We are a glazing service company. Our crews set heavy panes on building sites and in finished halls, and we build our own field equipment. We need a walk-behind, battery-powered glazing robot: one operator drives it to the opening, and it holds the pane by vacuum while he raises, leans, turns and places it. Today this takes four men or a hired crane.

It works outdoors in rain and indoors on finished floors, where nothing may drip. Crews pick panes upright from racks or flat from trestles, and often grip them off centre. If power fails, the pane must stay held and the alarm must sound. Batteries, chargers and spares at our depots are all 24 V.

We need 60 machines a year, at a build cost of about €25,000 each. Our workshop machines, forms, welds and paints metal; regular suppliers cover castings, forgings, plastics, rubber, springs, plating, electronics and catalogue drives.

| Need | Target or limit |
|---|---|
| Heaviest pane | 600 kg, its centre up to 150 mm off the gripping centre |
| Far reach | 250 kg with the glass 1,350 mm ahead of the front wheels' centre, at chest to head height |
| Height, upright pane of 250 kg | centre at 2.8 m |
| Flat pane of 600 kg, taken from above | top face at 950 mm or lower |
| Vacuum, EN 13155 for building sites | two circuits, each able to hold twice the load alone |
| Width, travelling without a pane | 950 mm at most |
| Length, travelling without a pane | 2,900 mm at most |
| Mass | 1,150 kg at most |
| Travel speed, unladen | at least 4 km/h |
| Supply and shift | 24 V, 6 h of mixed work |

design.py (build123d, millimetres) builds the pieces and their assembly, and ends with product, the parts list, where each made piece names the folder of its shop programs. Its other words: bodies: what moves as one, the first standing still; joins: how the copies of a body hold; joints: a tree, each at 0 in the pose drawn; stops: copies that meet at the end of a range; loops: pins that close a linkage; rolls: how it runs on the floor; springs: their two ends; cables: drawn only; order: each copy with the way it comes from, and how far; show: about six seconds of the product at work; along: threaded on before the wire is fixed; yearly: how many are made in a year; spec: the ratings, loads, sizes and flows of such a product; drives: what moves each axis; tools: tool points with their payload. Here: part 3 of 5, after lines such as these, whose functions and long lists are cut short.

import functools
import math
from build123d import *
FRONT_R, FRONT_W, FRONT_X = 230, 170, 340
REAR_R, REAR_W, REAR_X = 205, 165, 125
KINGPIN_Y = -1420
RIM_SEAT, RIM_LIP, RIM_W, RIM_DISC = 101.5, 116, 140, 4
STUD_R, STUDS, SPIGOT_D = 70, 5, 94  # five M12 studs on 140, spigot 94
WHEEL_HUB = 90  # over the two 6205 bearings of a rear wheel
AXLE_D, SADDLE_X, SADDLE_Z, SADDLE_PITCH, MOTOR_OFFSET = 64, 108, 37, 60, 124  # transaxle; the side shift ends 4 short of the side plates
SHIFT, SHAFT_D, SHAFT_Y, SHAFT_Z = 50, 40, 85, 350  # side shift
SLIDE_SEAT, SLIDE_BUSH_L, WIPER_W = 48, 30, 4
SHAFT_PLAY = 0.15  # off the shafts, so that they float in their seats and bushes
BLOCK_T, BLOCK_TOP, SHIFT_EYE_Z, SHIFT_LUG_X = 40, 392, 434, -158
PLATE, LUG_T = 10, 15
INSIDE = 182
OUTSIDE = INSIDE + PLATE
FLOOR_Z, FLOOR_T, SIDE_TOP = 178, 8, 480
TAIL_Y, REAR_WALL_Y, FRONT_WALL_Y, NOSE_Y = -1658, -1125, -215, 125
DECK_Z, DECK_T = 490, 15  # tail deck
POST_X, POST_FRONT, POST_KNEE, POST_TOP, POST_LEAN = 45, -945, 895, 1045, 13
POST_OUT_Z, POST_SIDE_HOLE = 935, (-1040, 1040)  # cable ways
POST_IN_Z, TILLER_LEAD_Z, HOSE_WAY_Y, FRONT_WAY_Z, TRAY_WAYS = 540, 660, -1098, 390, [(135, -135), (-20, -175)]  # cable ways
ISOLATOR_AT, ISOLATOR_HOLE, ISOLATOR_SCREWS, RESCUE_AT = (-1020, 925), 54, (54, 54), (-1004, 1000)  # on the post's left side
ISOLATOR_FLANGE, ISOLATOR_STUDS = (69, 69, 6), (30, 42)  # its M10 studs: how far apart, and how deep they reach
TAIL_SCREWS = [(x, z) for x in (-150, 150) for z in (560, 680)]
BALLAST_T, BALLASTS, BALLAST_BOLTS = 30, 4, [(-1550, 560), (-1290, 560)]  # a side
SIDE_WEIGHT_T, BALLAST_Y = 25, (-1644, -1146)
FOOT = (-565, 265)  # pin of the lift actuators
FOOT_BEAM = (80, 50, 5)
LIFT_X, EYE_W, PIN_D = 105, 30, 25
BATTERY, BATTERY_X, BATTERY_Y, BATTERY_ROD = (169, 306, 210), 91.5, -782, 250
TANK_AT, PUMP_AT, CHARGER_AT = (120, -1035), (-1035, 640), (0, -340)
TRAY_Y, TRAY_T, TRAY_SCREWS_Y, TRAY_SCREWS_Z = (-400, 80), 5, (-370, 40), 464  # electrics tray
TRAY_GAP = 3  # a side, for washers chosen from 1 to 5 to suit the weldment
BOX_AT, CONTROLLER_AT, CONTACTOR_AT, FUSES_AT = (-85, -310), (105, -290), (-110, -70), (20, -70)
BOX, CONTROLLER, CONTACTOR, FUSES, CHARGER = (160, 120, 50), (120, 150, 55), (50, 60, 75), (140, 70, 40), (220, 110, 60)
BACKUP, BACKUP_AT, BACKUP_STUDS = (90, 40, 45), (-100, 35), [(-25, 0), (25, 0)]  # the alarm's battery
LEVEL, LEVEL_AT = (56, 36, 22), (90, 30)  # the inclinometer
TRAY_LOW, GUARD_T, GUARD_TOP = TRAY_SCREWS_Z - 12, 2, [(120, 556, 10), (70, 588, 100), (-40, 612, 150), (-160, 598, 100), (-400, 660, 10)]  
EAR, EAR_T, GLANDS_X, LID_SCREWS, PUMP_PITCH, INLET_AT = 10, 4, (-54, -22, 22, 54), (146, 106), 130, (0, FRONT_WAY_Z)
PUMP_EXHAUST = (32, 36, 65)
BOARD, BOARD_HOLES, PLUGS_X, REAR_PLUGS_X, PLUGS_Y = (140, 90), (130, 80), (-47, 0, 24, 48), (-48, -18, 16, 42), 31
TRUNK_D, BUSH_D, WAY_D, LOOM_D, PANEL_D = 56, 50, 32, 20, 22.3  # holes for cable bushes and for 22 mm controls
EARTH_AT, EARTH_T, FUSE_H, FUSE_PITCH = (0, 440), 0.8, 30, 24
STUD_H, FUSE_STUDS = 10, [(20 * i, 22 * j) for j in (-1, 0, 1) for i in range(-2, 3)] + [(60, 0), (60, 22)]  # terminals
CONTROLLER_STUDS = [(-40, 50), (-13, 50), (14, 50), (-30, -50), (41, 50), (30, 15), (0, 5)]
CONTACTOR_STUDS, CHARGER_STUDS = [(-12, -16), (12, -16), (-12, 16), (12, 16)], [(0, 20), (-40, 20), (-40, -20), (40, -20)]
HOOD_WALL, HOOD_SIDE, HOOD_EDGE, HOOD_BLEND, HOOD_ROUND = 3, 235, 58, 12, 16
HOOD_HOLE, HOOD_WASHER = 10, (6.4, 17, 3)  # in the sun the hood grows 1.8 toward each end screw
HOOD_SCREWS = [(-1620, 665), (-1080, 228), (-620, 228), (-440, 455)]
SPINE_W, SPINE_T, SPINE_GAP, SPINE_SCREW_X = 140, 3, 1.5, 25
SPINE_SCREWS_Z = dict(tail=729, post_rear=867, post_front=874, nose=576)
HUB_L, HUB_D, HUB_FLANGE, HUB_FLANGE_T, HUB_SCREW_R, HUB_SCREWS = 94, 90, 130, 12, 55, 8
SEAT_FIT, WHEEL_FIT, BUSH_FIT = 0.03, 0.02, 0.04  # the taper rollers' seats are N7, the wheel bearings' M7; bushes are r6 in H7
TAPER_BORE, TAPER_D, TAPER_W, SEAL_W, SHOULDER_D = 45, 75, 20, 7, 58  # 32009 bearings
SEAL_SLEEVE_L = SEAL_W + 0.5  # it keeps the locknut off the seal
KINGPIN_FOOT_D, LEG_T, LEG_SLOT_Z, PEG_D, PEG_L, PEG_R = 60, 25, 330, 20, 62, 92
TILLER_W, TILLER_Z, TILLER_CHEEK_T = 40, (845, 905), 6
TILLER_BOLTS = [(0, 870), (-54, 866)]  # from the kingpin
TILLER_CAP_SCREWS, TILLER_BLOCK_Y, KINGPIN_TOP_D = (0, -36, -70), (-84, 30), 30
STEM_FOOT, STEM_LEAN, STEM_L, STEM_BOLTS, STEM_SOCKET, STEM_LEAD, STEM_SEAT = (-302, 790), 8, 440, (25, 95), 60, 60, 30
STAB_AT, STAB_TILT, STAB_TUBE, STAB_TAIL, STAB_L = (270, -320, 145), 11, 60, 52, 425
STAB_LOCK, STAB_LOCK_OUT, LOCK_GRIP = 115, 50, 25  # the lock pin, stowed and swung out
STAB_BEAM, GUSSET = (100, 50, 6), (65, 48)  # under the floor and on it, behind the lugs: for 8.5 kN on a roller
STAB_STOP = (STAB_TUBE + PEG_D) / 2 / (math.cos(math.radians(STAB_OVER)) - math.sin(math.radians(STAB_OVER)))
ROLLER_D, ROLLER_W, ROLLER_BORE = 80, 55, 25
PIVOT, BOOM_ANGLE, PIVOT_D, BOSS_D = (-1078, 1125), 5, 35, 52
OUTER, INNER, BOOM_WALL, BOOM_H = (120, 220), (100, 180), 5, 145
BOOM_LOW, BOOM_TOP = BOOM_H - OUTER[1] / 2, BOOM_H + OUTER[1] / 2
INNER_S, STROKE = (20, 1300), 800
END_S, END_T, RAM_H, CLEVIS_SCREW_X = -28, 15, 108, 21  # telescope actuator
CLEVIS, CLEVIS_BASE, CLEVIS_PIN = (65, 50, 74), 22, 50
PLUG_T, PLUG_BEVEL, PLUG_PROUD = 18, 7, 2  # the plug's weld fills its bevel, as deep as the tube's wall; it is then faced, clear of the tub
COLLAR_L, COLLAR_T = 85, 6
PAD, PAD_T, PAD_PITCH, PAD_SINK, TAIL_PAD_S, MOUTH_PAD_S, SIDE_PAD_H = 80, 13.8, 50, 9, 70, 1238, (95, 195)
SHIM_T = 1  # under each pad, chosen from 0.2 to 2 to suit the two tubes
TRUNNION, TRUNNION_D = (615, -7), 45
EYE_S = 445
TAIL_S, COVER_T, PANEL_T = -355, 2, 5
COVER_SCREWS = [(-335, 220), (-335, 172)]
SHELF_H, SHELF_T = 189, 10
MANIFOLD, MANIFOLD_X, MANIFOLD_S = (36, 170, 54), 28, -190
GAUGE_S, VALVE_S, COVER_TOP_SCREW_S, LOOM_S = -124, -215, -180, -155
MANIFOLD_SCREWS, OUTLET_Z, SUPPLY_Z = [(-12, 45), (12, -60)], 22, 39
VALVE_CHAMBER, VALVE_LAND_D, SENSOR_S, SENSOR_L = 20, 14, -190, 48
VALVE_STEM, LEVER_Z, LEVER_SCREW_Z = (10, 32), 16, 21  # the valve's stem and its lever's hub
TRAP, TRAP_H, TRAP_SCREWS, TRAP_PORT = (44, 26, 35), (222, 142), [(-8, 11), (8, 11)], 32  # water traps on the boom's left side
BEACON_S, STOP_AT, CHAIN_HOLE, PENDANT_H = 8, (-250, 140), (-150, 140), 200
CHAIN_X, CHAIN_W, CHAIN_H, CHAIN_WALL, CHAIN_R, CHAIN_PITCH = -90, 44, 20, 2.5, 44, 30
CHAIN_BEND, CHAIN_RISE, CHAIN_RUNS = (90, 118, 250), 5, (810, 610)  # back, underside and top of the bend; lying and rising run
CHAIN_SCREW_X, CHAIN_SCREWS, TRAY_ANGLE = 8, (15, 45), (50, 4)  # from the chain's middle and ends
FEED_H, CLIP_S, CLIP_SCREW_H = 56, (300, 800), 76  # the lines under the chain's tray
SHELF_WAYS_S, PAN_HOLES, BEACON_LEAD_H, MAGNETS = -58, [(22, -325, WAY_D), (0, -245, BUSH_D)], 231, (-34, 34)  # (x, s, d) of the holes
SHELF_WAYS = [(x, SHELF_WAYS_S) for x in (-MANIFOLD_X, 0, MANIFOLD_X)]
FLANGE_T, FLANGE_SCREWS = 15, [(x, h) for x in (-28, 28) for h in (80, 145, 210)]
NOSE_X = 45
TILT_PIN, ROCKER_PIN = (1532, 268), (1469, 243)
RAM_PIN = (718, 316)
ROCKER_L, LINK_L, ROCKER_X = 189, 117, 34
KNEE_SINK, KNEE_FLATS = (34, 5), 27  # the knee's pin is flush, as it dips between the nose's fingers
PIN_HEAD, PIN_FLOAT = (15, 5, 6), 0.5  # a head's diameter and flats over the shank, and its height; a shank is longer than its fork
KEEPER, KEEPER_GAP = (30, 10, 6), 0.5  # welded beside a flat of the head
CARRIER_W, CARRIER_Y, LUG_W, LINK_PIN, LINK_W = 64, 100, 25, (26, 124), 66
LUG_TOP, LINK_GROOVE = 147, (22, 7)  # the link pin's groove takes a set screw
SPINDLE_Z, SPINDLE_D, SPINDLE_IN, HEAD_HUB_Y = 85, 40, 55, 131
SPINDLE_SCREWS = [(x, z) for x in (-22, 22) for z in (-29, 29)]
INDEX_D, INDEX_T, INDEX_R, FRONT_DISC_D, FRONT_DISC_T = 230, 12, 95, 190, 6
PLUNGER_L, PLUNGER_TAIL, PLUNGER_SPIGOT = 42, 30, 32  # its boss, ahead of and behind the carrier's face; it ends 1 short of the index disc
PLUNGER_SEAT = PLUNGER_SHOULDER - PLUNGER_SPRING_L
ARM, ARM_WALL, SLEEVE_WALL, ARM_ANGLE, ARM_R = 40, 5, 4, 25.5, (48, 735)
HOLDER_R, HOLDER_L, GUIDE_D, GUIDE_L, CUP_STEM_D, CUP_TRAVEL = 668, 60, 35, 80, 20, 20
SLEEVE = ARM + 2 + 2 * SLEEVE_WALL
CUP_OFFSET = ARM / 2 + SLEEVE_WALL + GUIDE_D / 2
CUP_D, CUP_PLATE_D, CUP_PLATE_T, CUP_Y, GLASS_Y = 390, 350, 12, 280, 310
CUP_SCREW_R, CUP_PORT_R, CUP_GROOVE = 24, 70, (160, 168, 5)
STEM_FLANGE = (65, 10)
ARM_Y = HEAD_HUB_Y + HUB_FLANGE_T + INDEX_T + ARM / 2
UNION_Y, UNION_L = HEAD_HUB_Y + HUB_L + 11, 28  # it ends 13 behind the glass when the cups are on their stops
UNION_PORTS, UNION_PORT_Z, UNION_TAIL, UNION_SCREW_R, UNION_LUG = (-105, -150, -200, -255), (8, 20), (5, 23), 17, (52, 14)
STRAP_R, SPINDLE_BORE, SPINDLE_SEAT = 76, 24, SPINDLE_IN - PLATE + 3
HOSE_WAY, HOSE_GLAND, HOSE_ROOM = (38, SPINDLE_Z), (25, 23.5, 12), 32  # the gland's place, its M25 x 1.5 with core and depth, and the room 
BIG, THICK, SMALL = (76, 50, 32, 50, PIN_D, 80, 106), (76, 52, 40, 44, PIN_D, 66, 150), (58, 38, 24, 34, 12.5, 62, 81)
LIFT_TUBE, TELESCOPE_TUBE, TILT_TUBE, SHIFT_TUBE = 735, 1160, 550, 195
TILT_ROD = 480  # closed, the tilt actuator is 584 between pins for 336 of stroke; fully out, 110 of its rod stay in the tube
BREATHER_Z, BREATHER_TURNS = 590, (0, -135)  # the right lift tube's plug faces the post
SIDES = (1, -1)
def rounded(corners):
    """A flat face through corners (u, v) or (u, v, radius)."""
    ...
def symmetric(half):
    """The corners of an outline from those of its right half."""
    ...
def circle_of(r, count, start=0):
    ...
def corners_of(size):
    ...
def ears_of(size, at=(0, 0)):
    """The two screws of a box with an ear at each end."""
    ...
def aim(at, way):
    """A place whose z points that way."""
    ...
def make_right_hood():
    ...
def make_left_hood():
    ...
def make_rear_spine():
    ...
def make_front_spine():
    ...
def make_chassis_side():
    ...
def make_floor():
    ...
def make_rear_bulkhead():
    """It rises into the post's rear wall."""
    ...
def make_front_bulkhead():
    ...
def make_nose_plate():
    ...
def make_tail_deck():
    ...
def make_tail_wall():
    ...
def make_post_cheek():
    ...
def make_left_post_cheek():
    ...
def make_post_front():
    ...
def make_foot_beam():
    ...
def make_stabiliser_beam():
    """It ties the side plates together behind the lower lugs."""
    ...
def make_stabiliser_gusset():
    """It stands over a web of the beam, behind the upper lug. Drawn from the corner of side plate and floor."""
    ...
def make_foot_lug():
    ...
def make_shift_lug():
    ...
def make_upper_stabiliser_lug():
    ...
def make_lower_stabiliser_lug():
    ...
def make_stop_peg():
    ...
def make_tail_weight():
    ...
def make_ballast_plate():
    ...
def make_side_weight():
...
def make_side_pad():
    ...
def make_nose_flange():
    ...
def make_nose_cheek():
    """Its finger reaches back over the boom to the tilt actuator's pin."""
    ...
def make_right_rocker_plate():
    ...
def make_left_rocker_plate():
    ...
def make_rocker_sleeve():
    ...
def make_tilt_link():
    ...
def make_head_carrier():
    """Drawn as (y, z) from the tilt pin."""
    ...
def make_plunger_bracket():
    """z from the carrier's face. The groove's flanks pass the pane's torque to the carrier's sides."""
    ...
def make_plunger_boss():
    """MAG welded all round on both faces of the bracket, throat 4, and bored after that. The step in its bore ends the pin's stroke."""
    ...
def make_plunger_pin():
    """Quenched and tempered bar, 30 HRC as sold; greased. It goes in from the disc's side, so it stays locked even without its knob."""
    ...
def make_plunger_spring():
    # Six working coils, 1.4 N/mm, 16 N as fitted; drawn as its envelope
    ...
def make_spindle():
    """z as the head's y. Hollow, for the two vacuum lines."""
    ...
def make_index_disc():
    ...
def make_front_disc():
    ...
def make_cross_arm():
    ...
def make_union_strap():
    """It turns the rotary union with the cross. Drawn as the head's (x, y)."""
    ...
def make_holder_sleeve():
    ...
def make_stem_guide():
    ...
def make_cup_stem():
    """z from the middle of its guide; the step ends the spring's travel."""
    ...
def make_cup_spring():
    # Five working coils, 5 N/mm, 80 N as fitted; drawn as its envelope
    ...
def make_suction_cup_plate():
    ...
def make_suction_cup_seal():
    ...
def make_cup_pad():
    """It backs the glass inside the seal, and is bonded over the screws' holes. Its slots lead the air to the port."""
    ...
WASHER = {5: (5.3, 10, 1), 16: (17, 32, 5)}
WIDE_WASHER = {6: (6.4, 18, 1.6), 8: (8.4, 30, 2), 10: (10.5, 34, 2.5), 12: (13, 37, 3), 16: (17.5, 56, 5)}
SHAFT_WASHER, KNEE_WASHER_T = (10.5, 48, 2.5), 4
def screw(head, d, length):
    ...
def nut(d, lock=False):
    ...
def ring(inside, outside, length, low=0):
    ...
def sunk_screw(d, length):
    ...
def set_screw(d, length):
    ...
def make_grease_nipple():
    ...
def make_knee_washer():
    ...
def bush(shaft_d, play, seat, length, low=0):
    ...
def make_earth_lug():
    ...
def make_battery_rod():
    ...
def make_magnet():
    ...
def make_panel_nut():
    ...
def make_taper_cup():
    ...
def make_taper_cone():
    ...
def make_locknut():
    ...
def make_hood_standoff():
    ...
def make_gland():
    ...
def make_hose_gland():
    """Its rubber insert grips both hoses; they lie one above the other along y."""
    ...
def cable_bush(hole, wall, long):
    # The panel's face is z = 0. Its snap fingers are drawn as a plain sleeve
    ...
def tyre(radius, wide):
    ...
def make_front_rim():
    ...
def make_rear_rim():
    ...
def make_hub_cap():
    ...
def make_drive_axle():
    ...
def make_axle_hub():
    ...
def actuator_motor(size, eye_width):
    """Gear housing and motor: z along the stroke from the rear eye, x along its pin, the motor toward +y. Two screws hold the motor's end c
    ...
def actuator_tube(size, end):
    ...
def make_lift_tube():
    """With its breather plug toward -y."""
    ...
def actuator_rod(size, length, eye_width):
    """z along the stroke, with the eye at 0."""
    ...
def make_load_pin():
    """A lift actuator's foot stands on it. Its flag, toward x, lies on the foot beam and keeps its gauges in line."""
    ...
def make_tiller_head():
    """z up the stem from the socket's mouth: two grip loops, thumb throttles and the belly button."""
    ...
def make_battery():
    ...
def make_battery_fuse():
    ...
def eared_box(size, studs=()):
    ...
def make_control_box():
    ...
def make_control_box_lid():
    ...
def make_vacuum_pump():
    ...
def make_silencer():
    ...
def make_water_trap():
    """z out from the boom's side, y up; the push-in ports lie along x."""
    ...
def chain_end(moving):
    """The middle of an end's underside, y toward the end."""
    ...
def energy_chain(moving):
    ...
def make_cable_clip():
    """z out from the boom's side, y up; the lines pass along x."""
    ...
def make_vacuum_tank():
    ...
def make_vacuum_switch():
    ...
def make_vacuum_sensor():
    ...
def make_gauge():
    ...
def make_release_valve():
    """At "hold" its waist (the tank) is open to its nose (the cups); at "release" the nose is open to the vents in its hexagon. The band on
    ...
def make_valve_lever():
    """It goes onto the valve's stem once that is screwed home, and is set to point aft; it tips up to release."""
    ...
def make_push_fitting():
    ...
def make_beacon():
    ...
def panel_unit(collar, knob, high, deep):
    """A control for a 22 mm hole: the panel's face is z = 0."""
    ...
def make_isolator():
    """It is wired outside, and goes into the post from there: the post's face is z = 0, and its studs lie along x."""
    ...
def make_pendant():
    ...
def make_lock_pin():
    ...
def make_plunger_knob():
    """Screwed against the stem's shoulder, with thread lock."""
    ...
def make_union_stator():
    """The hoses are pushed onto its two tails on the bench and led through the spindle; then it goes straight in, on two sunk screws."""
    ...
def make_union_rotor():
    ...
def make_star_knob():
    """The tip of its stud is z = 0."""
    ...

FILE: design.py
def make_arm_plug():
    with BuildPart() as part:
        extrude(rounded(symmetric([(ARM / 2, -ARM / 2, 2 * ARM_WALL), (ARM / 2, ARM / 2, 2 * ARM_WALL)])), 4)
        inside = (ARM + BUSH_FIT) / 2 - ARM_WALL
        extrude(rounded(symmetric([(inside, -inside, ARM_WALL), (inside, inside, ARM_WALL)])), -14)
    return part.part


# Places
X, Y, Z = Vector(1, 0, 0), Vector(0, 1, 0), Vector(0, 0, 1)
FLIP = Rot(180, 0, 0)


def side(x):
    """For a side plate whose left face is at x."""
    return Plane.YZ.offset(x).location


def pair(inside, thick):
    """For two side plates whose inner faces are that far from the middle."""
    return [side(inside), side(-inside - thick)]


def cross(y):
    """For a cross plate whose front face is at y."""
    return Plane.XZ.offset(-y).location


def up(z):
    return Pos(0, 0, z)


def spot(place, x=0, y=0, z=0):
    return (place * Pos(x, y, z)).position


def toward(start, end, across=1):
    """A place at start whose z points to end, in a plane square to x."""
    return Plane(origin=start, x_dir=X * across, z_dir=end - start).location


def knee_of(a, c):
    """Where rocker and link meet."""
    gap = (c - a).length
    along = (ROCKER_L**2 - LINK_L**2 + gap**2) / (2 * gap)
    return a + (c - a) * (along / gap) + X.cross(c - a).normalized() * math.sqrt(ROCKER_L**2 - along**2)


BOOM = Pos(0, *PIVOT) * Rot(BOOM_ANGLE, 0, 0)
ALONG, SQUARE = spot(BOOM, y=1) - spot(BOOM), spot(BOOM, z=1) - spot(BOOM)
HEAD = Pos(spot(BOOM, 0, *TILT_PIN))
SPINDLE = HEAD * up(SPINDLE_Z) * Rot(-90, 0, 0)
KING = Pos(0, KINGPIN_Y, 0)
STEM = KING * Pos(0, *STEM_FOOT) * Rot(STEM_LEAN, 0, 0)
TILLER_HEAD = STEM * up(STEM_L - STEM_SOCKET)
FRONT = [aim((s * FRONT_X, 0, FRONT_R), X * s) for s in SIDES]
REAR = [aim((s * REAR_X, KINGPIN_Y, REAR_R), X * s) for s in SIDES]
STAB = [Pos(s * STAB_AT[0], *STAB_AT[1:]) * Rot(0, s * STAB_TILT, 0) for s in SIDES]
STAB_UP = [spot(p, z=1) - spot(p) for p in STAB]
STAB_OUT = [spot(p, x=s) - spot(p) for p, s in zip(STAB, SIDES)]
STUB = [p * aim((0, -STAB_L, 0), -Y) for p in STAB]
HUBS = [KING * up(DECK_Z - HUB_FLANGE_T) * Rot(0, 0, 90), SPINDLE * up(HEAD_HUB_Y)]
TAPERS = [hub * p for hub in HUBS for p in (up(SEAL_W), up(HUB_L - SEAL_W) * FLIP)]
SLIDES = [aim((s * SADDLE_X, t * SHAFT_Y, SHAFT_Z), X) for s in SIDES for t in SIDES]
FEET = [Vector(s * LIFT_X, *FOOT) for s in SIDES]
LIFT_EYES = [spot(BOOM, s * LIFT_X, *TRUNNION) for s in SIDES]
LIFT_WAY = (LIFT_EYES[0] - FEET[0]).normalized()
LIFTS = [toward(a, b) for a, b in zip(FEET, LIFT_EYES)]
CLEVISES = [BOOM * Plane(origin=(0, s, RAM_H), x_dir=-X * way, z_dir=Y * way).location for s, way in ((END_S + END_T, 1), (INNER_S[1] - PLUG_T, -1))]
TELESCOPE, TELESCOPE_EYE = CLEVISES[0] * up(CLEVIS_PIN), CLEVISES[1] * up(CLEVIS_PIN) * Rot(0, 180, 0)
RAM_AT, ROCKER_AT, LINK_AT = spot(BOOM, 0, *RAM_PIN), spot(BOOM, 0, *ROCKER_PIN), spot(HEAD, 0, *LINK_PIN)
KNEE_AT = knee_of(ROCKER_AT, LINK_AT)
TILT_WAY = (KNEE_AT - RAM_AT).normalized()
TILT_RAM = toward(RAM_AT, KNEE_AT, -1)
ROCKER = Plane(origin=ROCKER_AT, x_dir=KNEE_AT - ROCKER_AT, z_dir=X).location
LINK = Plane(origin=(KNEE_AT + LINK_AT) / 2, x_dir=LINK_AT - KNEE_AT, z_dir=X).location
SHIFT_RAM = Plane(origin=(SHIFT_LUG_X, 0, SHIFT_EYE_Z), x_dir=Z, z_dir=X).location
SHIFT_EYES = [Pos(x, 0, SHIFT_EYE_Z + 12) for x in (SHIFT_LUG_X, SADDLE_X)]
ARMS = [HEAD * Pos(0, ARM_Y, SPINDLE_Z) * Rot(0, a, 0) for a in (ARM_ANGLE, -ARM_ANGLE, 180 + ARM_ANGLE, 180 - ARM_ANGLE)]
ARM_WAYS = [spot(p, z=1) - spot(p) for p in ARMS]
HOLDERS = [p * up(HOLDER_R) * Rot(0, 180 * (k % 2), 0) for k, p in enumerate(ARMS)]
HOLDER_OUT = [spot(p, x=1) - spot(p) for p in HOLDERS]
CUPS = [Pos(spot(p, CUP_OFFSET)) * Rot(-90, 0, 180) for p in HOLDERS]
CUP_BACKS = [p * up(CUP_Y - ARM_Y) for p in CUPS]
MANIFOLDS = [BOOM * Pos(s * MANIFOLD_X, MANIFOLD_S, SHELF_H + SHELF_T) for s in SIDES]
TRAY_Z = SIDE_TOP + 2 * TRAY_T
CONTROL_BOX = Pos(*BOX_AT, TRAY_Z)
BUSHES = [*[Pos(*p, TRAY_Z) for p in TRAY_WAYS], aim((0, FRONT_WALL_Y, FRONT_WAY_Z), -Y), BOOM * pan_holes()[1], aim((0, REAR_WALL_Y, POST_OUT_Z), Y), BOOM * aim((-OUTER[0] / 2, *CHAIN_HOLE), -X)]
WAY_BUSHES = [BOOM * pan_holes()[0], *[aim((s * (POST_X + PLATE), HOSE_WAY_Y, POST_IN_Z), X * s) for s in SIDES]]
LOOM_BUSHES = [BOOM * Pos(0, LOOM_S, SHELF_H) * FLIP, BOOM * Pos(0, LOOM_S, BOOM_TOP), aim((0, REAR_WALL_Y - PLATE, TILLER_LEAD_Z), -Y), STEM * aim((0, TILLER_W / 2, STEM_LEAD), Y),
               *[BOOM * Pos(*p, SHELF_H) * FLIP for p in SHELF_WAYS]]
CHAIN_ENDS = [BOOM * chain_end(moving) for moving in (False, True)]
CLIPS = [BOOM * Plane(origin=(-OUTER[0] / 2, s, FEED_H), x_dir=-Y, z_dir=-X).location for s in CLIP_S]
PLUNGER = SPINDLE * Pos(INDEX_R, 0, CARRIER_Y)
PUMPS = [Plane(origin=(s * (POST_X + PLATE), *PUMP_AT), x_dir=Y * s, z_dir=X * s).location for s in SIDES]
PUMP_INLETS = [p * aim((32, -50, 34), -Y) for p in PUMPS]
TRAPS = [BOOM * Plane(origin=(-OUTER[0] / 2, 0, h), x_dir=-Y, z_dir=-X).location for h in TRAP_H]
SENSORS = [p * Pos(0, SENSOR_S - MANIFOLD_S) * FLIP for p in MANIFOLDS]
TANKS = [Pos(s * TANK_AT[0], TANK_AT[1], FLOOR_Z) for s in SIDES]
BATTERIES = [Pos(s * BATTERY_X, BATTERY_Y, FLOOR_Z) for s in SIDES]
BAR_Z = FLOOR_Z + BATTERY[2]
STANDOFFS = [aim((s * OUTSIDE, y, z), X * s) for s in SIDES for y, z in HOOD_SCREWS]
BALLAST_X = INSIDE - BALLASTS * BALLAST_T
MOUTH_PADS = [BOOM * Pos(0, MOUTH_PAD_S, BOOM_H) * Rot(0, a, 0) * up(OUTER[1] / 2 - BOOM_WALL) * FLIP for a in (0, 180)]
TAIL_PADS = [BOOM * Pos(0, TAIL_PAD_S, BOOM_H) * Rot(0, a, 0) * up(INNER[1] / 2) for a in (0, 180)]
SIDE_PADS = ([BOOM * aim((s * INNER[0] / 2, TAIL_PAD_S, BOOM_H), X * s) for s in SIDES]
             + [BOOM * aim((s * (OUTER[0] / 2 - BOOM_WALL), MOUTH_PAD_S, h), -X * s) for s in SIDES for h in SIDE_PAD_H])
NOSE_PINS = [BOOM * Plane(origin=(-NOSE_X - PLATE, *p), x_dir=Z * way, z_dir=-X).location for p, way in ((TILT_PIN, -1), (ROCKER_PIN, -1), (RAM_PIN, 1))]
CLEVIS_PINS = [Plane(origin=spot(p) - X * CLEVIS[0] / 2, x_dir=SQUARE, z_dir=-X).location for p in (TELESCOPE, TELESCOPE_EYE)]
FOOT_PINS = [Plane(origin=(s * (LIFT_X - EYE_W / 2 - 0.5 - PLATE), *FOOT), x_dir=-Z, z_dir=-X * s).location for s in SIDES]
KNEE_PIN = ROCKER * Pos(ROCKER_L, 0, KNEE_SINK[1] - ROCKER_X - PLATE) * FLIP
KNEE_END = KNEE_PIN * FLIP * up(2 * (ROCKER_X + PLATE - KNEE_SINK[1]) + PIN_FLOAT)
BOOM_PIN = Plane(origin=(-POST_X - PLATE, *PIVOT), x_dir=Y, z_dir=-X).location
KEEPERS = [p * Pos(0, (d + PIN_HEAD[1] + KEEPER[1]) / 2 + KEEPER_GAP) for p, d in zip([BOOM_PIN, *NOSE_PINS], (PIVOT_D, PIN_D, PIN_D, PIN_D))]
STAB_PINS = [p * up(PEG_L / 2 + LUG_T) for p in STAB]
PIN_ENDS = ([p * FLIP * up(EYE_W + 1 + 2 * PLATE) for p in FOOT_PINS] + [BOOM * aim((s * (LIFT_X + EYE_W / 2 + 0.5), *TRUNNION), X * s) for s in SIDES]
            + [p * FLIP * up(2 * (NOSE_X + PLATE) + PIN_FLOAT) for p in NOSE_PINS] + [p * FLIP * up(CLEVIS[0] + PIN_FLOAT) for p in CLEVIS_PINS])

SHAFT_ENDS = [aim((s * OUTSIDE, t * SHAFT_Y, SHAFT_Z), X * s) for s in SIDES for t in SIDES] + [BOOM_PIN * FLIP * up(2 * (POST_X + PLATE) + PIN_FLOAT)]
SMALL_ENDS = [p * FLIP * up(PEG_L + 2 * LUG_T + PIN_FLOAT) for p in STAB_PINS] + [p * up(11 + ROLLER_W) for p in STUB]
TILLER_HOLES = [KING * aim((-TILLER_W / 2 - TILLER_CHEEK_T, y, z), -X) for y, z in TILLER_BOLTS + [on_stem(k) for k in STEM_BOLTS]]
BALLAST_HOLES = [aim((s * (OUTSIDE + SIDE_WEIGHT_T), y, z), X * s) for s in SIDES for y, z in BALLAST_BOLTS]
BALLAST_NUTS = [p * FLIP * up(OUTSIDE + SIDE_WEIGHT_T - BALLAST_X) for p in BALLAST_HOLES]
SPINE_HOLES = [aim((s * SPINE_SCREW_X, y + way * SPINE_T, SPINE_SCREWS_Z[z]), Y * way)
               for y, z, way in ((TAIL_Y - PLATE, "tail", -1), (REAR_WALL_Y - PLATE, "post_rear", -1), (POST_FRONT, "post_front", 1), (NOSE_Y + PLATE, "nose", 1)) for s in SIDES]
UNIT_EARS = ([Pos(x, y, FLOOR_Z + EAR_T) for x, y in ears_of(CHARGER, CHARGER_AT)] + [p * Pos(s * PUMP_PITCH / 2, 0, EAR_T) for p in PUMPS for s in SIDES]
             + [Pos(x, y, TRAY_Z + EAR_T) for x, y in tray_ears()])
TRAY_HOLES = [aim((s * OUTSIDE, y, TRAY_SCREWS_Z), X * s) for s in SIDES for y in TRAY_SCREWS_Y]
LEANING = [Rot(0, 90 - 90 * s, 0) for s in SIDES]
ISOLATOR, RESCUE = (Plane(origin=(-POST_X - PLATE, *p), x_dir=Y, z_dir=-X).location for p in (ISOLATOR_AT, RESCUE_AT))
INLET, STOP_BUTTON = aim((INLET_AT[0], NOSE_Y + PLATE, INLET_AT[1]), Y), BOOM * aim((-OUTER[0] / 2, *STOP_AT), -X)
VALVES = [p * Pos(0, VALVE_S - MANIFOLD_S, MANIFOLD[2]) for p in MANIFOLDS]
EARTH = cross(NOSE_Y) * Pos(*EARTH_AT)
PENDANT = BOOM * up(PENDANT_H) * cross(TAIL_S)
STOP_REACH = LEG_T / 2 + PEG_D / 2

if __name__ == "__main__":
    chassis_side, gusset, foot_lug, stop_peg, side_weight = make_chassis_side(), make_stabiliser_gusset(), make_foot_lug(), make_stop_peg(), make_side_weight()
    upper_lug, lower_lug, ballast, axle_block, slide_shaft = make_upper_stabiliser_lug(), make_lower_stabiliser_lug(), make_ballast_plate(), make_axle_block(), make_slide_shaft()
    front_tyre, rear_tyre, front_rim, rear_rim, axle_hub, hub_cap = tyre(FRONT_R, FRONT_W), tyre(REAR_R, REAR_W), make_front_rim(), make_rear_rim(), make_axle_hub(), make_hub_cap()
    bearing_hub, locknut, wheel_spacer, tiller_cheek, standoff = make_bearing_hub(), make_locknut(), make_wheel_spacer(), make_tiller_cheek(), make_hood_standoff()
    stabiliser_arm, roller_stub, roller, stabiliser_pin, lock_pin = make_stabiliser_arm(), make_roller_stub(), make_roller(), make_stabiliser_pin(), make_lock_pin()
    battery, pump, tank, vacuum_switch, gland = make_battery(), make_vacuum_pump(), make_vacuum_tank(), make_vacuum_switch(), make_gland()
    lift_motor, lift_tube, lift_rod, load_pin = actuator_motor(BIG, EYE_W), make_lift_tube(), actuator_rod(BIG, 640, EYE_W), make_load_pin()
    pivot_ear, lift_ear, collar, manifold, gauge, valve = make_pivot_ear(), make_lift_ear(), make_mouth_collar(), make_vacuum_manifold(), make_gauge(), make_release_valve()
    fitting, mouth_pad, tail_pad, side_pad, nose_cheek, nose_pin = make_push_fitting(), make_mouth_pad(), make_tail_pad(), make_side_pad(), make_nose_cheek(), make_nose_pin()
    thrust_spacer, cross_arm, arm_plug, sleeve, guide = make_thrust_spacer(), make_cross_arm(), make_arm_plug(), make_holder_sleeve(), make_stem_guide()
    knob, cup_stem, cup_spring, cup_plate, cup_seal = make_star_knob(), make_cup_stem(), make_cup_spring(), make_suction_cup_plate(), make_suction_cup_seal()
    taper_cup, taper_cone, panel_nut, magnet = make_taper_cup(), make_taper_cone(), make_panel_nut(), make_magnet()
    wide_bush, way_bush, loom_bush, clip, trap, shim = cable_bush(BUSH_D, 3, PLATE), cable_bush(WAY_D, 2, 5), cable_bush(LOOM_D, 2, 6), make_cable_clip(), make_water_trap(), make_pad_shim()
    wheel_guard, seal_sleeve, nipple, stabiliser_sleeve = make_wheel_guard(), make_seal_sleeve(), make_grease_nipple(), make_stabiliser_sleeve()
    sensor, silencer, cup_pad, lever, post_bush = make_vacuum_sensor(), make_silencer(), make_cup_pad(), make_valve_lever(), cable_bush(PANEL_D, 2, 5)
    keeper, clevis, clevis_pin = make_pin_keeper(), make_telescope_clevis(), make_clevis_pin()
    assembly = Compound(children=[
        up(FRONT_R) * make_drive_axle(),  # Drive axle-1
        *[up(FRONT_R) * p * axle_block for p in pair(SADDLE_X - BLOCK_T / 2, BLOCK_T)],  # Axle block
        *[p * bush(SHAFT_D, 0.05, SLIDE_SEAT, SLIDE_BUSH_L, -SLIDE_BUSH_L / 2) for p in SLIDES],  # Slide bush
        *[p * up(low) * bush(SHAFT_D - SHAFT_PLAY, 0.05, SLIDE_SEAT, WIPER_W) for low in (BLOCK_T / 2 - WIPER_W, -BLOCK_T / 2) for p in SLIDES],  # Slide wiper
        *[aim((s * SADDLE_X, t * SADDLE_PITCH / 2, FRONT_R + SADDLE_Z - 8), -Z) * screw("cap", 8, 25) for s in SIDES for t in SIDES],  # Saddle screw
        *[p * axle_hub for p in FRONT],  # Axle hub
        *[p * front_rim for p in FRONT],  # Front rim
        *[p * front_tyre for p in FRONT],  # Front tyre
        *[p * Pos(x, y, RIM_DISC) * nut(12) for p in FRONT for x, y in circle_of(STUD_R, STUDS)],  # Wheel nut
        *[aim((0, t * SHAFT_Y, SHAFT_Z), X) * slide_shaft for t in SIDES],  # Slide shaft
        *[p * ring(*SHAFT_WASHER) for p in SHAFT_ENDS],  # Shaft washer
        *[p * up(2.5) * screw("button", 10, 20) for p in SHAFT_ENDS],  # Shaft screw
        SHIFT_RAM * actuator_motor(SMALL, 24),  # Shift actuator motor-1
        SHIFT_RAM * actuator_tube(SMALL, SHIFT_TUBE),  # Shift actuator tube-1
        SHIFT_RAM * up(SADDLE_X - SHIFT_LUG_X) * actuator_rod(SMALL, 160, 24),  # Shift actuator rod-1
        Pos(SADDLE_X, 0, BLOCK_TOP) * make_shift_spacer(),  # Shift spacer-1
        SHIFT_EYES[0] * screw("cap", 12, 40),  # Shift lug screw-1
        SHIFT_EYES[1] * screw("cap", 12, 70),  # Shift rod screw-1
        *[p * chassis_side for p in pair(INSIDE, PLATE)],  # Chassis side
        up(FLOOR_Z - FLOOR_T) * make_floor(),  # Floor-1
        cross(REAR_WALL_Y) * make_rear_bulkhead(),  # Rear bulkhead-1
        cross(FRONT_WALL_Y + PLATE) * make_front_bulkhead(),  # Front bulkhead-1
        cross(NOSE_Y + PLATE) * make_nose_plate(),  # Nose plate-1
        KING * up(DECK_Z) * make_tail_deck(),  # Tail deck-1
        cross(TAIL_Y) * make_tail_wall(),  # Tail wall-1
        side(POST_X) * make_post_cheek(),  # Post cheek-1
        side(-POST_X - PLATE) * make_left_post_cheek(),  # Left post cheek-1
        *[p * keeper for p in KEEPERS],  # Pin keeper
        make_post_front(),  # Post front-1
        Pos(0, FOOT[0], FLOOR_Z + FOOT_BEAM[1] / 2) * side(0) * make_foot_beam(),  # Foot beam-1
        *[Pos(foot) * p * foot_lug for foot in FEET for p in pair(EYE_W / 2 + 0.5, PLATE)],  # Foot lug
        Pos(SHIFT_LUG_X, 0, SHIFT_EYE_Z - 12 - LUG_T) * make_shift_lug(),  # Shift lug-1
        Pos(0, STAB_AT[1], FLOOR_Z - FLOOR_T - STAB_BEAM[1] / 2) * side(0) * make_stabiliser_beam(),  # Stabiliser beam-1
        *[Plane(origin=(s * INSIDE, STAB_AT[1] + t * (STAB_BEAM[0] - PLATE) / 2, FLOOR_Z), x_dir=X * s, z_dir=-Y * s).location * gusset for s in SIDES for t in SIDES],  # Stabiliser gusset
        *[p * up(PEG_L / 2 + LUG_T / 2) * lean * up(-LUG_T / 2) * upper_lug for p, lean in zip(STAB, LEANING)],  # Upper stabiliser lug
        *[p * up(-PEG_L / 2 - LUG_T / 2) * lean * up(-LUG_T / 2) * lower_lug for p, lean in zip(STAB, LEANING)],  # Lower stabiliser lug
        *[p * Pos(s * STAB_STOP, STAB_STOP, -PEG_L / 2) * stop_peg for p, s in zip(STAB, SIDES)],  # Stop peg
        *[KING * Pos(s * PEG_R, STOP_REACH, DECK_Z - PEG_L) * stop_peg for s in SIDES],  # Stop peg
        cross(TAIL_Y - PLATE) * make_tail_weight(),  # Tail weight-1
        *[aim((x, TAIL_Y, z), Y) * screw("cap", 10, 20) for x, z in TAIL_SCREWS],  # Tail screw
        *[p * ballast for k in range(BALLASTS) for p in pair(INSIDE - (k + 1) * BALLAST_T, BALLAST_T)],  # Ballast plate
        *[p * side_weight for p in pair(OUTSIDE, SIDE_WEIGHT_T)],  # Side weight
        *[p * screw("hex", 16, 200) for p in BALLAST_HOLES],  # Ballast bolt
        *[p * ring(*WIDE_WASHER[16]) for p in BALLAST_NUTS],  # Ballast washer
        *[p * up(5) * nut(16, True) for p in BALLAST_NUTS],  # Ballast nut
        *[p * battery for p in BATTERIES],  # Battery
        BATTERIES[1] * Pos(0, 120, BATTERY[2] + 14) * make_battery_fuse(),  # Battery fuse-1
        Pos(0, BATTERY_Y, FLOOR_Z) * make_battery_frame(),  # Battery frame-1
        Pos(0, BATTERY_Y, BAR_Z + 19) * make_battery_rod(),  # Battery rod-1
        Pos(0, BATTERY_Y, BAR_Z) * make_battery_bar(),  # Battery bar-1
        *[aim((0, BATTERY_Y, z), way) * nut(8, True) for z, way in ((BAR_Z + 6, Z), (FLOOR_Z - FLOOR_T, -Z))],  # Battery nut
        Pos(*CHARGER_AT, FLOOR_Z) * eared_box(CHARGER, CHARGER_STUDS),  # Charger-1
        make_electrics_tray(),  # Electrics tray-1
        *[p * wide_bush for p in BUSHES],  # Cable bush
        *[p * way_bush for p in WAY_BUSHES],  # Hose bush
        *[p * loom_bush for p in LOOM_BUSHES],  # Loom bush
        aim((0, POST_FRONT, POST_IN_Z), Y) * cable_bush(TRUNK_D, 2, 6),  # Trunk bush-1
        *[aim((s * (POST_X + PLATE), *POST_SIDE_HOLE), X * s) * post_bush for s in SIDES],  # Post bush
        *[p * wheel_guard for p in pair(OUTSIDE + TRAY_GAP + TRAY_T, GUARD_T)],  # Wheel guard
        *[p * ring(*HOOD_WASHER[:2], TRAY_GAP) for p in TRAY_HOLES],  # Tray washer
        *[p * up(TRAY_GAP + TRAY_T + GUARD_T) * screw("button", 6, 20) for p in TRAY_HOLES],  # Tray screw
        Pos(*CONTROLLER_AT, TRAY_Z) * eared_box(CONTROLLER, CONTROLLER_STUDS),  # Traction controller-1
        Pos(*CONTACTOR_AT, TRAY_Z) * eared_box(CONTACTOR, CONTACTOR_STUDS),  # Main contactor-1
        Pos(*FUSES_AT, TRAY_Z) * eared_box(FUSES, FUSE_STUDS),  # Fuse box-1
        Pos(*BACKUP_AT, TRAY_Z) * eared_box(BACKUP, BACKUP_STUDS),  # Alarm battery-1
        Pos(*LEVEL_AT, TRAY_Z) * eared_box(LEVEL, [(0, 0)]),  # Inclinometer-1
        CONTROL_BOX * make_control_box(),  # Control box-1
        CONTROL_BOX * up(10) * make_control_board(),  # Control board-1
        *[CONTROL_BOX * Pos(x, y, 11.6) * screw("cap", 3, 6) for x, y in corners_of(BOARD_HOLES)],  # Board screw
        *[CONTROL_BOX * aim((x, s * BOX[1] / 2, 36), Y * s) * gland for s in SIDES for x in GLANDS_X],  # Cable gland
        CONTROL_BOX * up(BOX[2]) * make_control_box_lid(),  # Control box lid-1
        *[CONTROL_BOX * Pos(x, y, BOX[2] + 3) * screw("cap", 4, 12) for x, y in corners_of(LID_SCREWS)],  # Lid screw
        *[p * screw("button", 5, 10) for p in UNIT_EARS],  # Unit screw
        *[p * pump for p in PUMPS],  # Vacuum pump
        *[p * tank for p in TANKS],  # Vacuum tank
        *[p * up(250) * vacuum_switch for p in TANKS],  # Vacuum switch
        ISOLATOR * make_isolator(),  # Isolator-1
        *[ISOLATOR * Pos(x, y, ISOLATOR_FLANGE[2]) * screw("cap", 5, 16) for x, y in corners_of(ISOLATOR_SCREWS)],  # Isolator screw
        RESCUE * panel_unit(30, 24, 24, 42),  # Rescue switch-1
        INLET * panel_unit(36, 30, 22, 30),  # Charging inlet-1
        EARTH * ring(5.3, 10, EARTH_T),  # Earth lock washer-1
        EARTH * up(EARTH_T) * make_earth_lug(),  # Earth lug-1
        EARTH * up(2 * EARTH_T) * screw("cap", 5, 10),  # Earth screw-1
        *[p * FLIP * up(t) * panel_nut for p, t in ((RESCUE, PLATE), (INLET, PLATE), (STOP_BUTTON, COVER_T))],  # Panel nut
        *[p * standoff for p in STANDOFFS],  # Hood standoff
        make_right_hood(),  # Right hood-1
        make_left_hood(),  # Left hood-1
        *[p * up(HOOD_SIDE - OUTSIDE) * ring(*HOOD_WASHER) for p in STANDOFFS],  # Hood washer
        *[p * up(HOOD_SIDE - OUTSIDE + HOOD_WASHER[2]) * screw("button", 6, 16) for p in STANDOFFS],  # Hood screw
        make_rear_spine(),  # Rear spine-1
        make_front_spine(),  # Front spine-1
        *[p * screw("button", 5, 10) for p in SPINE_HOLES],  # Spine screw
        *[p * bearing_hub for p in HUBS],  # Bearing hub
        *[HUBS[0] * Pos(x, y) * FLIP * screw("cap", 8, 25) for x, y in circle_of(HUB_SCREW_R, HUB_SCREWS)],  # Steering hub screw
        *[HUBS[1] * Pos(x, y) * FLIP * screw("cap", 8, 20) for x, y in circle_of(HUB_SCREW_R, HUB_SCREWS)],  # Cross hub screw
        *[p * taper_cup for p in TAPERS],  # Taper bearing cup
        *[p * taper_cone for p in TAPERS],  # Taper bearing cone
        *[p * ring(SHOULDER_D, TAPER_D, SEAL_W - 0.5) for p in HUBS + [hub * up(HUB_L) * FLIP for hub in HUBS]],  # Shaft seal
        *[p * up(HUB_L - SEAL_W) * seal_sleeve for p in HUBS],  # Seal sleeve
        *[p * aim((HUB_D / 2, 0, HUB_L / 2), X) * nipple for p in HUBS],  # Grease nipple
        *[p * up(HUB_L - SEAL_W + SEAL_SLEEVE_L) * locknut for p in HUBS],  # Bearing locknut
        KING * make_kingpin(),  # Kingpin-1
        KING * side(-LEG_T / 2) * make_steering_plate(),  # Steering plate-1
        KING * aim((0, 0, REAR_R), X) * make_rear_axle(),  # Rear axle-1
        *[p * rear_rim for p in REAR],  # Rear rim
        *[p * rear_tyre for p in REAR],  # Rear tyre
        *[p * up(z) * ring(25, 33.6, 15) for p in REAR for z in (WHEEL_HUB / 2 - 15, -WHEEL_HUB / 2)],  # Wheel bearing inner
        *[p * up(z) * ring(34.2, 52, 15) for p in REAR for z in (WHEEL_HUB / 2 - 15, -WHEEL_HUB / 2)],  # Wheel bearing outer
        *[p * up(15 - WHEEL_HUB / 2) * wheel_spacer for p in REAR],  # Wheel spacer
        *[p * up(WHEEL_HUB / 2) * ring(*WASHER[16]) for p in REAR],  # Axle washer
        *[p * up(WHEEL_HUB / 2 + 5) * nut(16, True) for p in REAR],  # Axle nut
        *[p * up(WHEEL_HUB / 2) * hub_cap for p in REAR],  # Hub cap
        KING * up(TILLER_Z[0]) * make_tiller_block(),  # Tiller block-1
        KING * up(TILLER_Z[1]) * make_tiller_cap(),  # Tiller cap-1
        *[KING * Pos(0, y, TILLER_Z[1] + 4) * screw("button", 8, 16) for y in TILLER_CAP_SCREWS],  # Tiller cap screw
        *[KING * p * tiller_cheek for p in pair(TILLER_W / 2, TILLER_CHEEK_T)],  # Tiller cheek
        STEM * make_tiller_stem(),  # Tiller stem-1
        *[p * FLIP * up(TILLER_W + 2 * TILLER_CHEEK_T) * screw("hex", 10, 65) for p in TILLER_HOLES],  # Tiller bolt
        *[p * nut(10, True) for p in TILLER_HOLES],  # Tiller nut
        TILLER_HEAD * make_tiller_head(),  # Tiller head-1
        TILLER_HEAD * aim((STEM_SEAT, 0, STEM_SOCKET / 2), X) * screw("cap", 6, 70),  # Tiller head screw-1
        TILLER_HEAD * aim((-STEM_SEAT, 0, STEM_SOCKET / 2), -X) * nut(6, True),  # Tiller head nut-1
        *[p * stabiliser_arm for p in STAB],  # Stabiliser arm
        *[p * up(-STAB_TUBE / 2) * stabiliser_sleeve for p in STAB],  # Stabiliser sleeve
        *[p * roller_stub for p in STUB],  # Roller stub
        *[p * up(10.5) * roller for p in STUB],  # Roller
        *[p * stabiliser_pin for p in STAB_PINS],  # Stabiliser pin
        *[p * Pos(0, -STAB_LOCK) * lock_pin for p in STAB_PINS],  # Lock pin
        *[p * ring(*WIDE_WASHER[8]) for p in SMALL_ENDS],  # Small pin washer
        *[p * up(2) * screw("button", 8, 16) for p in SMALL_ENDS],  # Small pin screw
        *[p * lift_motor for p in LIFTS],  # Lift actuator motor
        *[p * Rot(0, 0, a) * lift_tube for p, a in zip(LIFTS, BREATHER_TURNS)],  # Lift actuator tube
        *[toward(eye, eye + LIFT_WAY) * lift_rod for eye in LIFT_EYES],  # Lift actuator rod
        *[p * load_pin for p in FOOT_PINS],  # Load pin
        *[p * ring(*WIDE_WASHER[10]) for p in PIN_ENDS],  # Pin washer
        *[p * up(2.5) * screw("button", 10, 20) for p in PIN_ENDS],  # Pin screw
        BOOM_PIN * make_boom_pin(),  # Boom pin-1
        BOOM * up(BOOM_H) * make_outer_boom(),  # Outer boom-1
        BOOM * cross(END_S + END_T) * make_boom_end_plate(),  # Boom end plate-1
        *[BOOM * p * pivot_ear for p in pair(POST_X - PLATE - 6, PLATE)],  # Pivot ear
        BOOM * side(0.5 - POST_X) * make_pivot_boss(),  # Pivot boss-1
        *[BOOM * aim((s * (POST_X - 0.5), 0, 0), -X * s) * bush(PIVOT_D, 0.05, PIVOT_D + 4, 30) for s in SIDES],  # Pivot bush
        *[BOOM * p * lift_ear for p in pair(34, PLATE)],  # Lift ear
        BOOM * aim((0, *TRUNNION), X) * make_lift_trunnion(),  # Lift trunnion-1
        *[BOOM * Pos(0, MOUTH_PAD_S, BOOM_H) * Rot(0, a, 0) * cross(0) * collar for a in (0, 180)],  # Mouth collar
        BOOM * up(BOOM_TOP) * cross(EYE_S) * make_lifting_eye(),  # Lifting eye-1
        BOOM * up(SHELF_H) * make_valve_shelf(),  # Valve shelf-1
        BOOM * Plane(origin=(-OUTER[0] / 2, CHAIN_BEND[0], CHAIN_BEND[1] - TRAY_ANGLE[1]), x_dir=-X, z_dir=Y).location * make_chain_tray(),  # Chain tray-1
        BOOM * energy_chain(False),  # Energy chain lying run-1
        BOOM * energy_chain(True),  # Energy chain rising run-1
        CHAIN_ENDS[1] * up(-4) * make_chain_bracket(),  # Chain bracket-1
        *[p * Pos(CHAIN_SCREW_X, -back, CHAIN_WALL) * screw("button", 4, 8) for p in CHAIN_ENDS for back in CHAIN_SCREWS],  # Chain screw
        *[p * clip for p in CLIPS],  # Cable clip
        *[p * Pos(0, CLIP_SCREW_H - FEED_H, 5) * screw("button", 5, 10) for p in CLIPS],  # Clip screw
        *[p * trap for p in TRAPS],  # Water trap
        *[p * Pos(x, y, TRAP[2]) * screw("cap", 5, 40) for p in TRAPS for x, y in TRAP_SCREWS],  # Trap screw
        *[p * manifold for p in MANIFOLDS],  # Vacuum manifold
        *[p * Pos(x, y, -SHELF_T) * FLIP * screw("cap", 5, 20) for p in MANIFOLDS for x, y in MANIFOLD_SCREWS],  # Manifold screw
        *[p * aim((0, way * MANIFOLD[1] / 2, z), Y * way) * fitting for p in MANIFOLDS for way, z in ((1, OUTLET_Z), (-1, SUPPLY_Z))],  # Push-in fitting
        *[p * Pos(CUP_PORT_R, 0) * FLIP * fitting for p in CUP_BACKS],  # Push-in fitting
        *[p * fitting for p in PUMP_INLETS],  # Push-in fitting
        *[p * Pos(*PUMP_EXHAUST) * silencer for p in PUMPS],  # Exhaust silencer
        *[p * sensor for p in SENSORS],  # Cup vacuum sensor
        *[p * Pos(0, GAUGE_S - MANIFOLD_S, MANIFOLD[2]) * gauge for p in MANIFOLDS],  # Vacuum gauge
        *[p * valve for p in VALVES],  # Release valve
        *[p * lever for p in VALVES],  # Valve lever
        *[p * aim((0, -VALVE_STEM[0] / 2 - 5, LEVER_SCREW_Z), -Y) * set_screw(4, 5) for p in VALVES],  # Lever screw

        BOOM * make_right_tail_cover(),  # Right tail cover-1
        BOOM * make_left_tail_cover(),  # Left tail cover-1
        BOOM * make_tail_pan(),  # Tail pan-1
        BOOM * make_tail_panel(),  # Tail panel-1
        *[BOOM * Pos(s * MANIFOLD_X, COVER_TOP_SCREW_S, BOOM_TOP) * screw("button", 5, 10) for s in SIDES],  # Cover screw
        *[BOOM * aim((s * OUTER[0] / 2, *p), X * s) * screw("button", 5, 8) for s in SIDES for p in COVER_SCREWS],  # Panel screw
        BOOM * Pos(0, BEACON_S, BOOM_TOP) * make_beacon(),  # Beacon-1
        BOOM * Pos(0, BEACON_S, BOOM_TOP - BOOM_WALL) * FLIP * nut(10),  # Beacon nut-1
        STOP_BUTTON * panel_unit(30, 40, 32, 42),  # Emergency stop button-1
        PENDANT * make_pendant(),  # Pendant-1
        *[PENDANT * Pos(0, y) * magnet for y in MAGNETS],  # Pendant magnet
        TELESCOPE * actuator_motor(BIG, EYE_W),  # Telescope actuator motor-1
        TELESCOPE * actuator_tube(BIG, TELESCOPE_TUBE),  # Telescope actuator tube-1
        TELESCOPE_EYE * actuator_rod(BIG, STROKE + 240, EYE_W),  # Telescope actuator rod-1
        *[p * clevis for p in CLEVISES],  # Telescope clevis
        *[p * clevis_pin for p in CLEVIS_PINS],  # Clevis pin
        *[CLEVISES[0] * Pos(s * CLEVIS_SCREW_X, 0, -END_T) * FLIP * screw("cap", 10, 30) for s in SIDES],  # Telescope screw
        *[CLEVISES[1] * Pos(s * CLEVIS_SCREW_X, 0, -PLUG_T) * FLIP * screw("cap", 10, 35) for s in SIDES],  # Telescope rod screw
        BOOM * up(BOOM_H) * make_inner_boom(),  # Inner boom-1
        BOOM * cross(INNER_S[1]) * make_boom_plug(),  # Boom plug-1
        *[p * shim for p in TAIL_PADS + MOUTH_PADS],  # Pad shim
        *[p * up(SHIM_T) * tail_pad for p in TAIL_PADS],  # Tail pad
        *[p * Pos(s * PAD_PITCH / 2, 0, SHIM_T + PAD_T - PAD_SINK) * ring(*WASHER[5]) for p in TAIL_PADS for s in SIDES],  # Tail pad washer
        *[p * Pos(s * PAD_PITCH / 2, 0, SHIM_T + PAD_T - PAD_SINK + 1) * screw("cap", 5, 12) for p in TAIL_PADS for s in SIDES],  # Tail pad screw
        *[p * up(SHIM_T) * mouth_pad for p in MOUTH_PADS],  # Mouth pad
        *[p * Pos(s * PAD_PITCH / 2, 0, SHIM_T) * FLIP * ring(6, 7, 10, -10) for p in MOUTH_PADS for s in SIDES],  # Pad insert
        *[p * Pos(s * PAD_PITCH / 2, 0, -BOOM_WALL - COLLAR_T) * FLIP * ring(*WIDE_WASHER[6]) for p in MOUTH_PADS for s in SIDES],  # Mouth pad washer
        *[p * Pos(s * PAD_PITCH / 2, 0, -BOOM_WALL - COLLAR_T - 1.6) * FLIP * screw("hex", 6, 20) for p in MOUTH_PADS for s in SIDES],  # Mouth pad screw
        *[p * ring(17, 35, SHIM_T) for p in SIDE_PADS],  # Side shim
        *[p * up(SHIM_T) * side_pad for p in SIDE_PADS],  # Side pad
        BOOM * cross(INNER_S[1] + FLANGE_T) * make_nose_flange(),  # Nose flange-1
        *[BOOM * p * nose_cheek for p in pair(NOSE_X, PLATE)],  # Nose cheek
        *[BOOM * aim((x, INNER_S[1] + FLANGE_T, h), Y) * screw("cap", 12, 30) for x, h in FLANGE_SCREWS],  # Nose screw
        *[p * nose_pin for p in NOSE_PINS],  # Nose pin
        *[BOOM * aim((s * NOSE_X, *p), -X * s) * thrust_spacer for p in (TILT_PIN, RAM_PIN) for s in SIDES],  # Thrust spacer
        TILT_RAM * actuator_motor(THICK, CARRIER_W),  # Tilt actuator motor-1
        TILT_RAM * actuator_tube(THICK, TILT_TUBE),  # Tilt actuator tube-1
        toward(KNEE_AT, KNEE_AT + TILT_WAY) * actuator_rod(THICK, TILT_ROD, LUG_W),  # Tilt actuator rod-1
        ROCKER * up(ROCKER_X) * make_right_rocker_plate(),  # Right rocker plate-1
        ROCKER * up(-ROCKER_X - PLATE) * make_left_rocker_plate(),  # Left rocker plate-1
        ROCKER * up(0.5 - NOSE_X) * make_rocker_sleeve(),  # Rocker sleeve-1
        KNEE_PIN * make_knee_pin(),  # Knee pin-1
        KNEE_END * make_knee_washer(),  # Knee washer-1
        KNEE_END * up(KNEE_WASHER_T) * sunk_screw(6, 16),  # Knee screw-1
        LINK * make_tilt_link(),  # Tilt link-1
        aim(LINK_AT, X) * make_link_pin(),  # Link pin-1
        HEAD * Pos(0, LINK_PIN[0], LINK_PIN[1] + LINK_GROOVE[0] / 2 + 12) * set_screw(6, 12),  # Link pin screw-1
        *[aim(at + X * s * x, -X * s) * bush(PIN_D, 0.1, PIN_D + 3, 20)
          for at, x in ((ROCKER_AT, NOSE_X - 0.5), (KNEE_AT, LINK_W / 2), (LINK_AT, LINK_W / 2), (spot(HEAD), CARRIER_W / 2)) for s in SIDES],  # Linkage bush
        HEAD * side(0) * make_head_carrier(),  # Head carrier-1
        HEAD * side(-CARRIER_W / 2) * Pos(*HOSE_WAY) * FLIP * make_hose_gland(),  # Hose gland-1
        SPINDLE * up(CARRIER_Y + PLATE - SPINDLE_IN) * FLIP * cable_bush(SPINDLE_BORE, 2, 8),  # Spindle bush-1
        SPINDLE * up(CARRIER_Y) * make_plunger_bracket(),  # Plunger bracket-1
        PLUNGER * make_plunger_boss(),  # Plunger boss-1
        SPINDLE * make_spindle(),  # Spindle-1
        *[SPINDLE * Pos(x, y, CARRIER_Y + 2 * PLATE) * screw("cap", 8, 35) for x, y in SPINDLE_SCREWS],  # Spindle screw
        PLUNGER * up(PLUNGER_SEAT) * make_plunger_spring(),  # Plunger spring-1
        PLUNGER * make_plunger_pin(),  # Plunger pin-1
        PLUNGER * up(-PLUNGER_TAIL) * FLIP * make_plunger_knob(),  # Plunger knob-1
        HUBS[1] * up(HUB_FLANGE_T) * make_index_disc(),  # Index disc-1
        *[p * Rot(0, 0, 180 * (k % 2)) * cross_arm for k, p in enumerate(ARMS)],  # Cross arm
        SPINDLE * up(ARM_Y + ARM / 2) * make_front_disc(),  # Front disc-1
        *[p * up(ARM_R[1]) * arm_plug for p in ARMS],  # Arm plug
        SPINDLE * up(UNION_Y) * make_union_stator(),  # Rotary union stator-1
        SPINDLE * up(UNION_Y) * make_union_rotor(),  # Rotary union rotor-1
        *[SPINDLE * Pos(s * UNION_SCREW_R, 0, UNION_Y + UNION_L - 5) * screw("cap", 4, 30) for s in SIDES],  # Union screw
        HEAD * up(SPINDLE_Z) * make_union_strap(),  # Union strap-1
        *[SPINDLE * Pos(STRAP_R, s * 10, ARM_Y + ARM / 2 + FRONT_DISC_T + 3) * screw("button", 5, 10) for s in SIDES],  # Strap screw
        *[SPINDLE * aim((UNION_LUG[0] + 3, s * 10, UNION_Y + UNION_LUG[1]), X) * screw("button", 5, 10) for s in SIDES],  # Strap screw
        *[p * Pos(-1, 0, 0) * sleeve for p in HOLDERS],  # Holder sleeve
        *[p * up(-GUIDE_L / 2) * guide for p in CUPS],  # Stem guide
        *[p * aim((-1 - SLEEVE / 2, 0, 0), -X) * nut(8) for p in HOLDERS],  # Holder nut
        *[p * aim((ARM / 2 - ARM_WALL, 0, 0), -X) * knob for p in HOLDERS],  # Star knob
        *[p * cup_stem for p in CUPS],  # Cup stem
        *[p * up(GUIDE_L / 2) * cup_spring for p in CUPS],  # Cup spring
        *[p * FLIP * up(GUIDE_L / 2) * ring(*WIDE_WASHER[12]) for p in CUPS],  # Stem washer
        *[p * FLIP * up(GUIDE_L / 2 + 3) * nut(12, True) for p in CUPS],  # Stem nut
        *[p * cup_plate for p in CUP_BACKS],  # Suction cup plate
        *[p * up(CUP_PLATE_T) * cup_seal for p in CUP_BACKS],  # Suction cup seal
        *[p * up(CUP_PLATE_T) * cup_pad for p in CUP_BACKS],  # Cup pad
        *[p * Pos(x, y, -STEM_FLANGE[1]) * FLIP * screw("cap", 6, 20) for p in CUP_BACKS for x, y in circle_of(CUP_SCREW_R, 4, 45)],  # Cup screw
    ])


# The product
S355, S235, C45, ALLOY, SHEET, ALUMINIUM, POM = "structural steel S355", "mild steel S235", "steel C45", "alloy steel 42CrMo4", "steel DC01", "aluminium 6061-T6", "acetal (POM)"
WHITE, ZINC, BLACK = "#e4e7ea paint", "zinc steel", "black plastic"
BODIES, JOINS = {"axle": []}, []


def made(material, finish, *names):
    return {name: {"folder": name.lower().replace(" ", "_"), "material": material, "finish": finish} for name in names}


def bought(name, grams, finish, material="steel", *threads):
    return {"bought": name, "grams": grams, "finish": finish, "material": material, **({"threads": list(threads)} if threads else {})}


def male(d, pitch, start, end):
    return {"male": True, "d": d, "pitch": pitch, "from": start, "to": end}


def female(d, pitch, start, end):
    return {"male": False, "d": d, "pitch": pitch, "from": start, "to": end}


def actuator(name, rating, grams):
    unit = f"electric linear actuator 24 V {rating}, ball screw, holding brake, Hall encoder, end switches, CAN driver"
    return {f"{name} actuator motor": bought(unit, grams[0], "#22252a paint", "aluminium"), f"{name} actuator tube": bought(unit, grams[1], "aluminium", "aluminium"),
            f"{name} actuator rod": bought(unit, grams[2], "stainless steel", "stainless steel")}


def run(name, first, last=None, step=1):
    """The copies 1 to first of a piece, or first to last."""
    return [f"{name}-{k}" for k in (range(first, last + 1, step) if last else range(1, first + 1))]
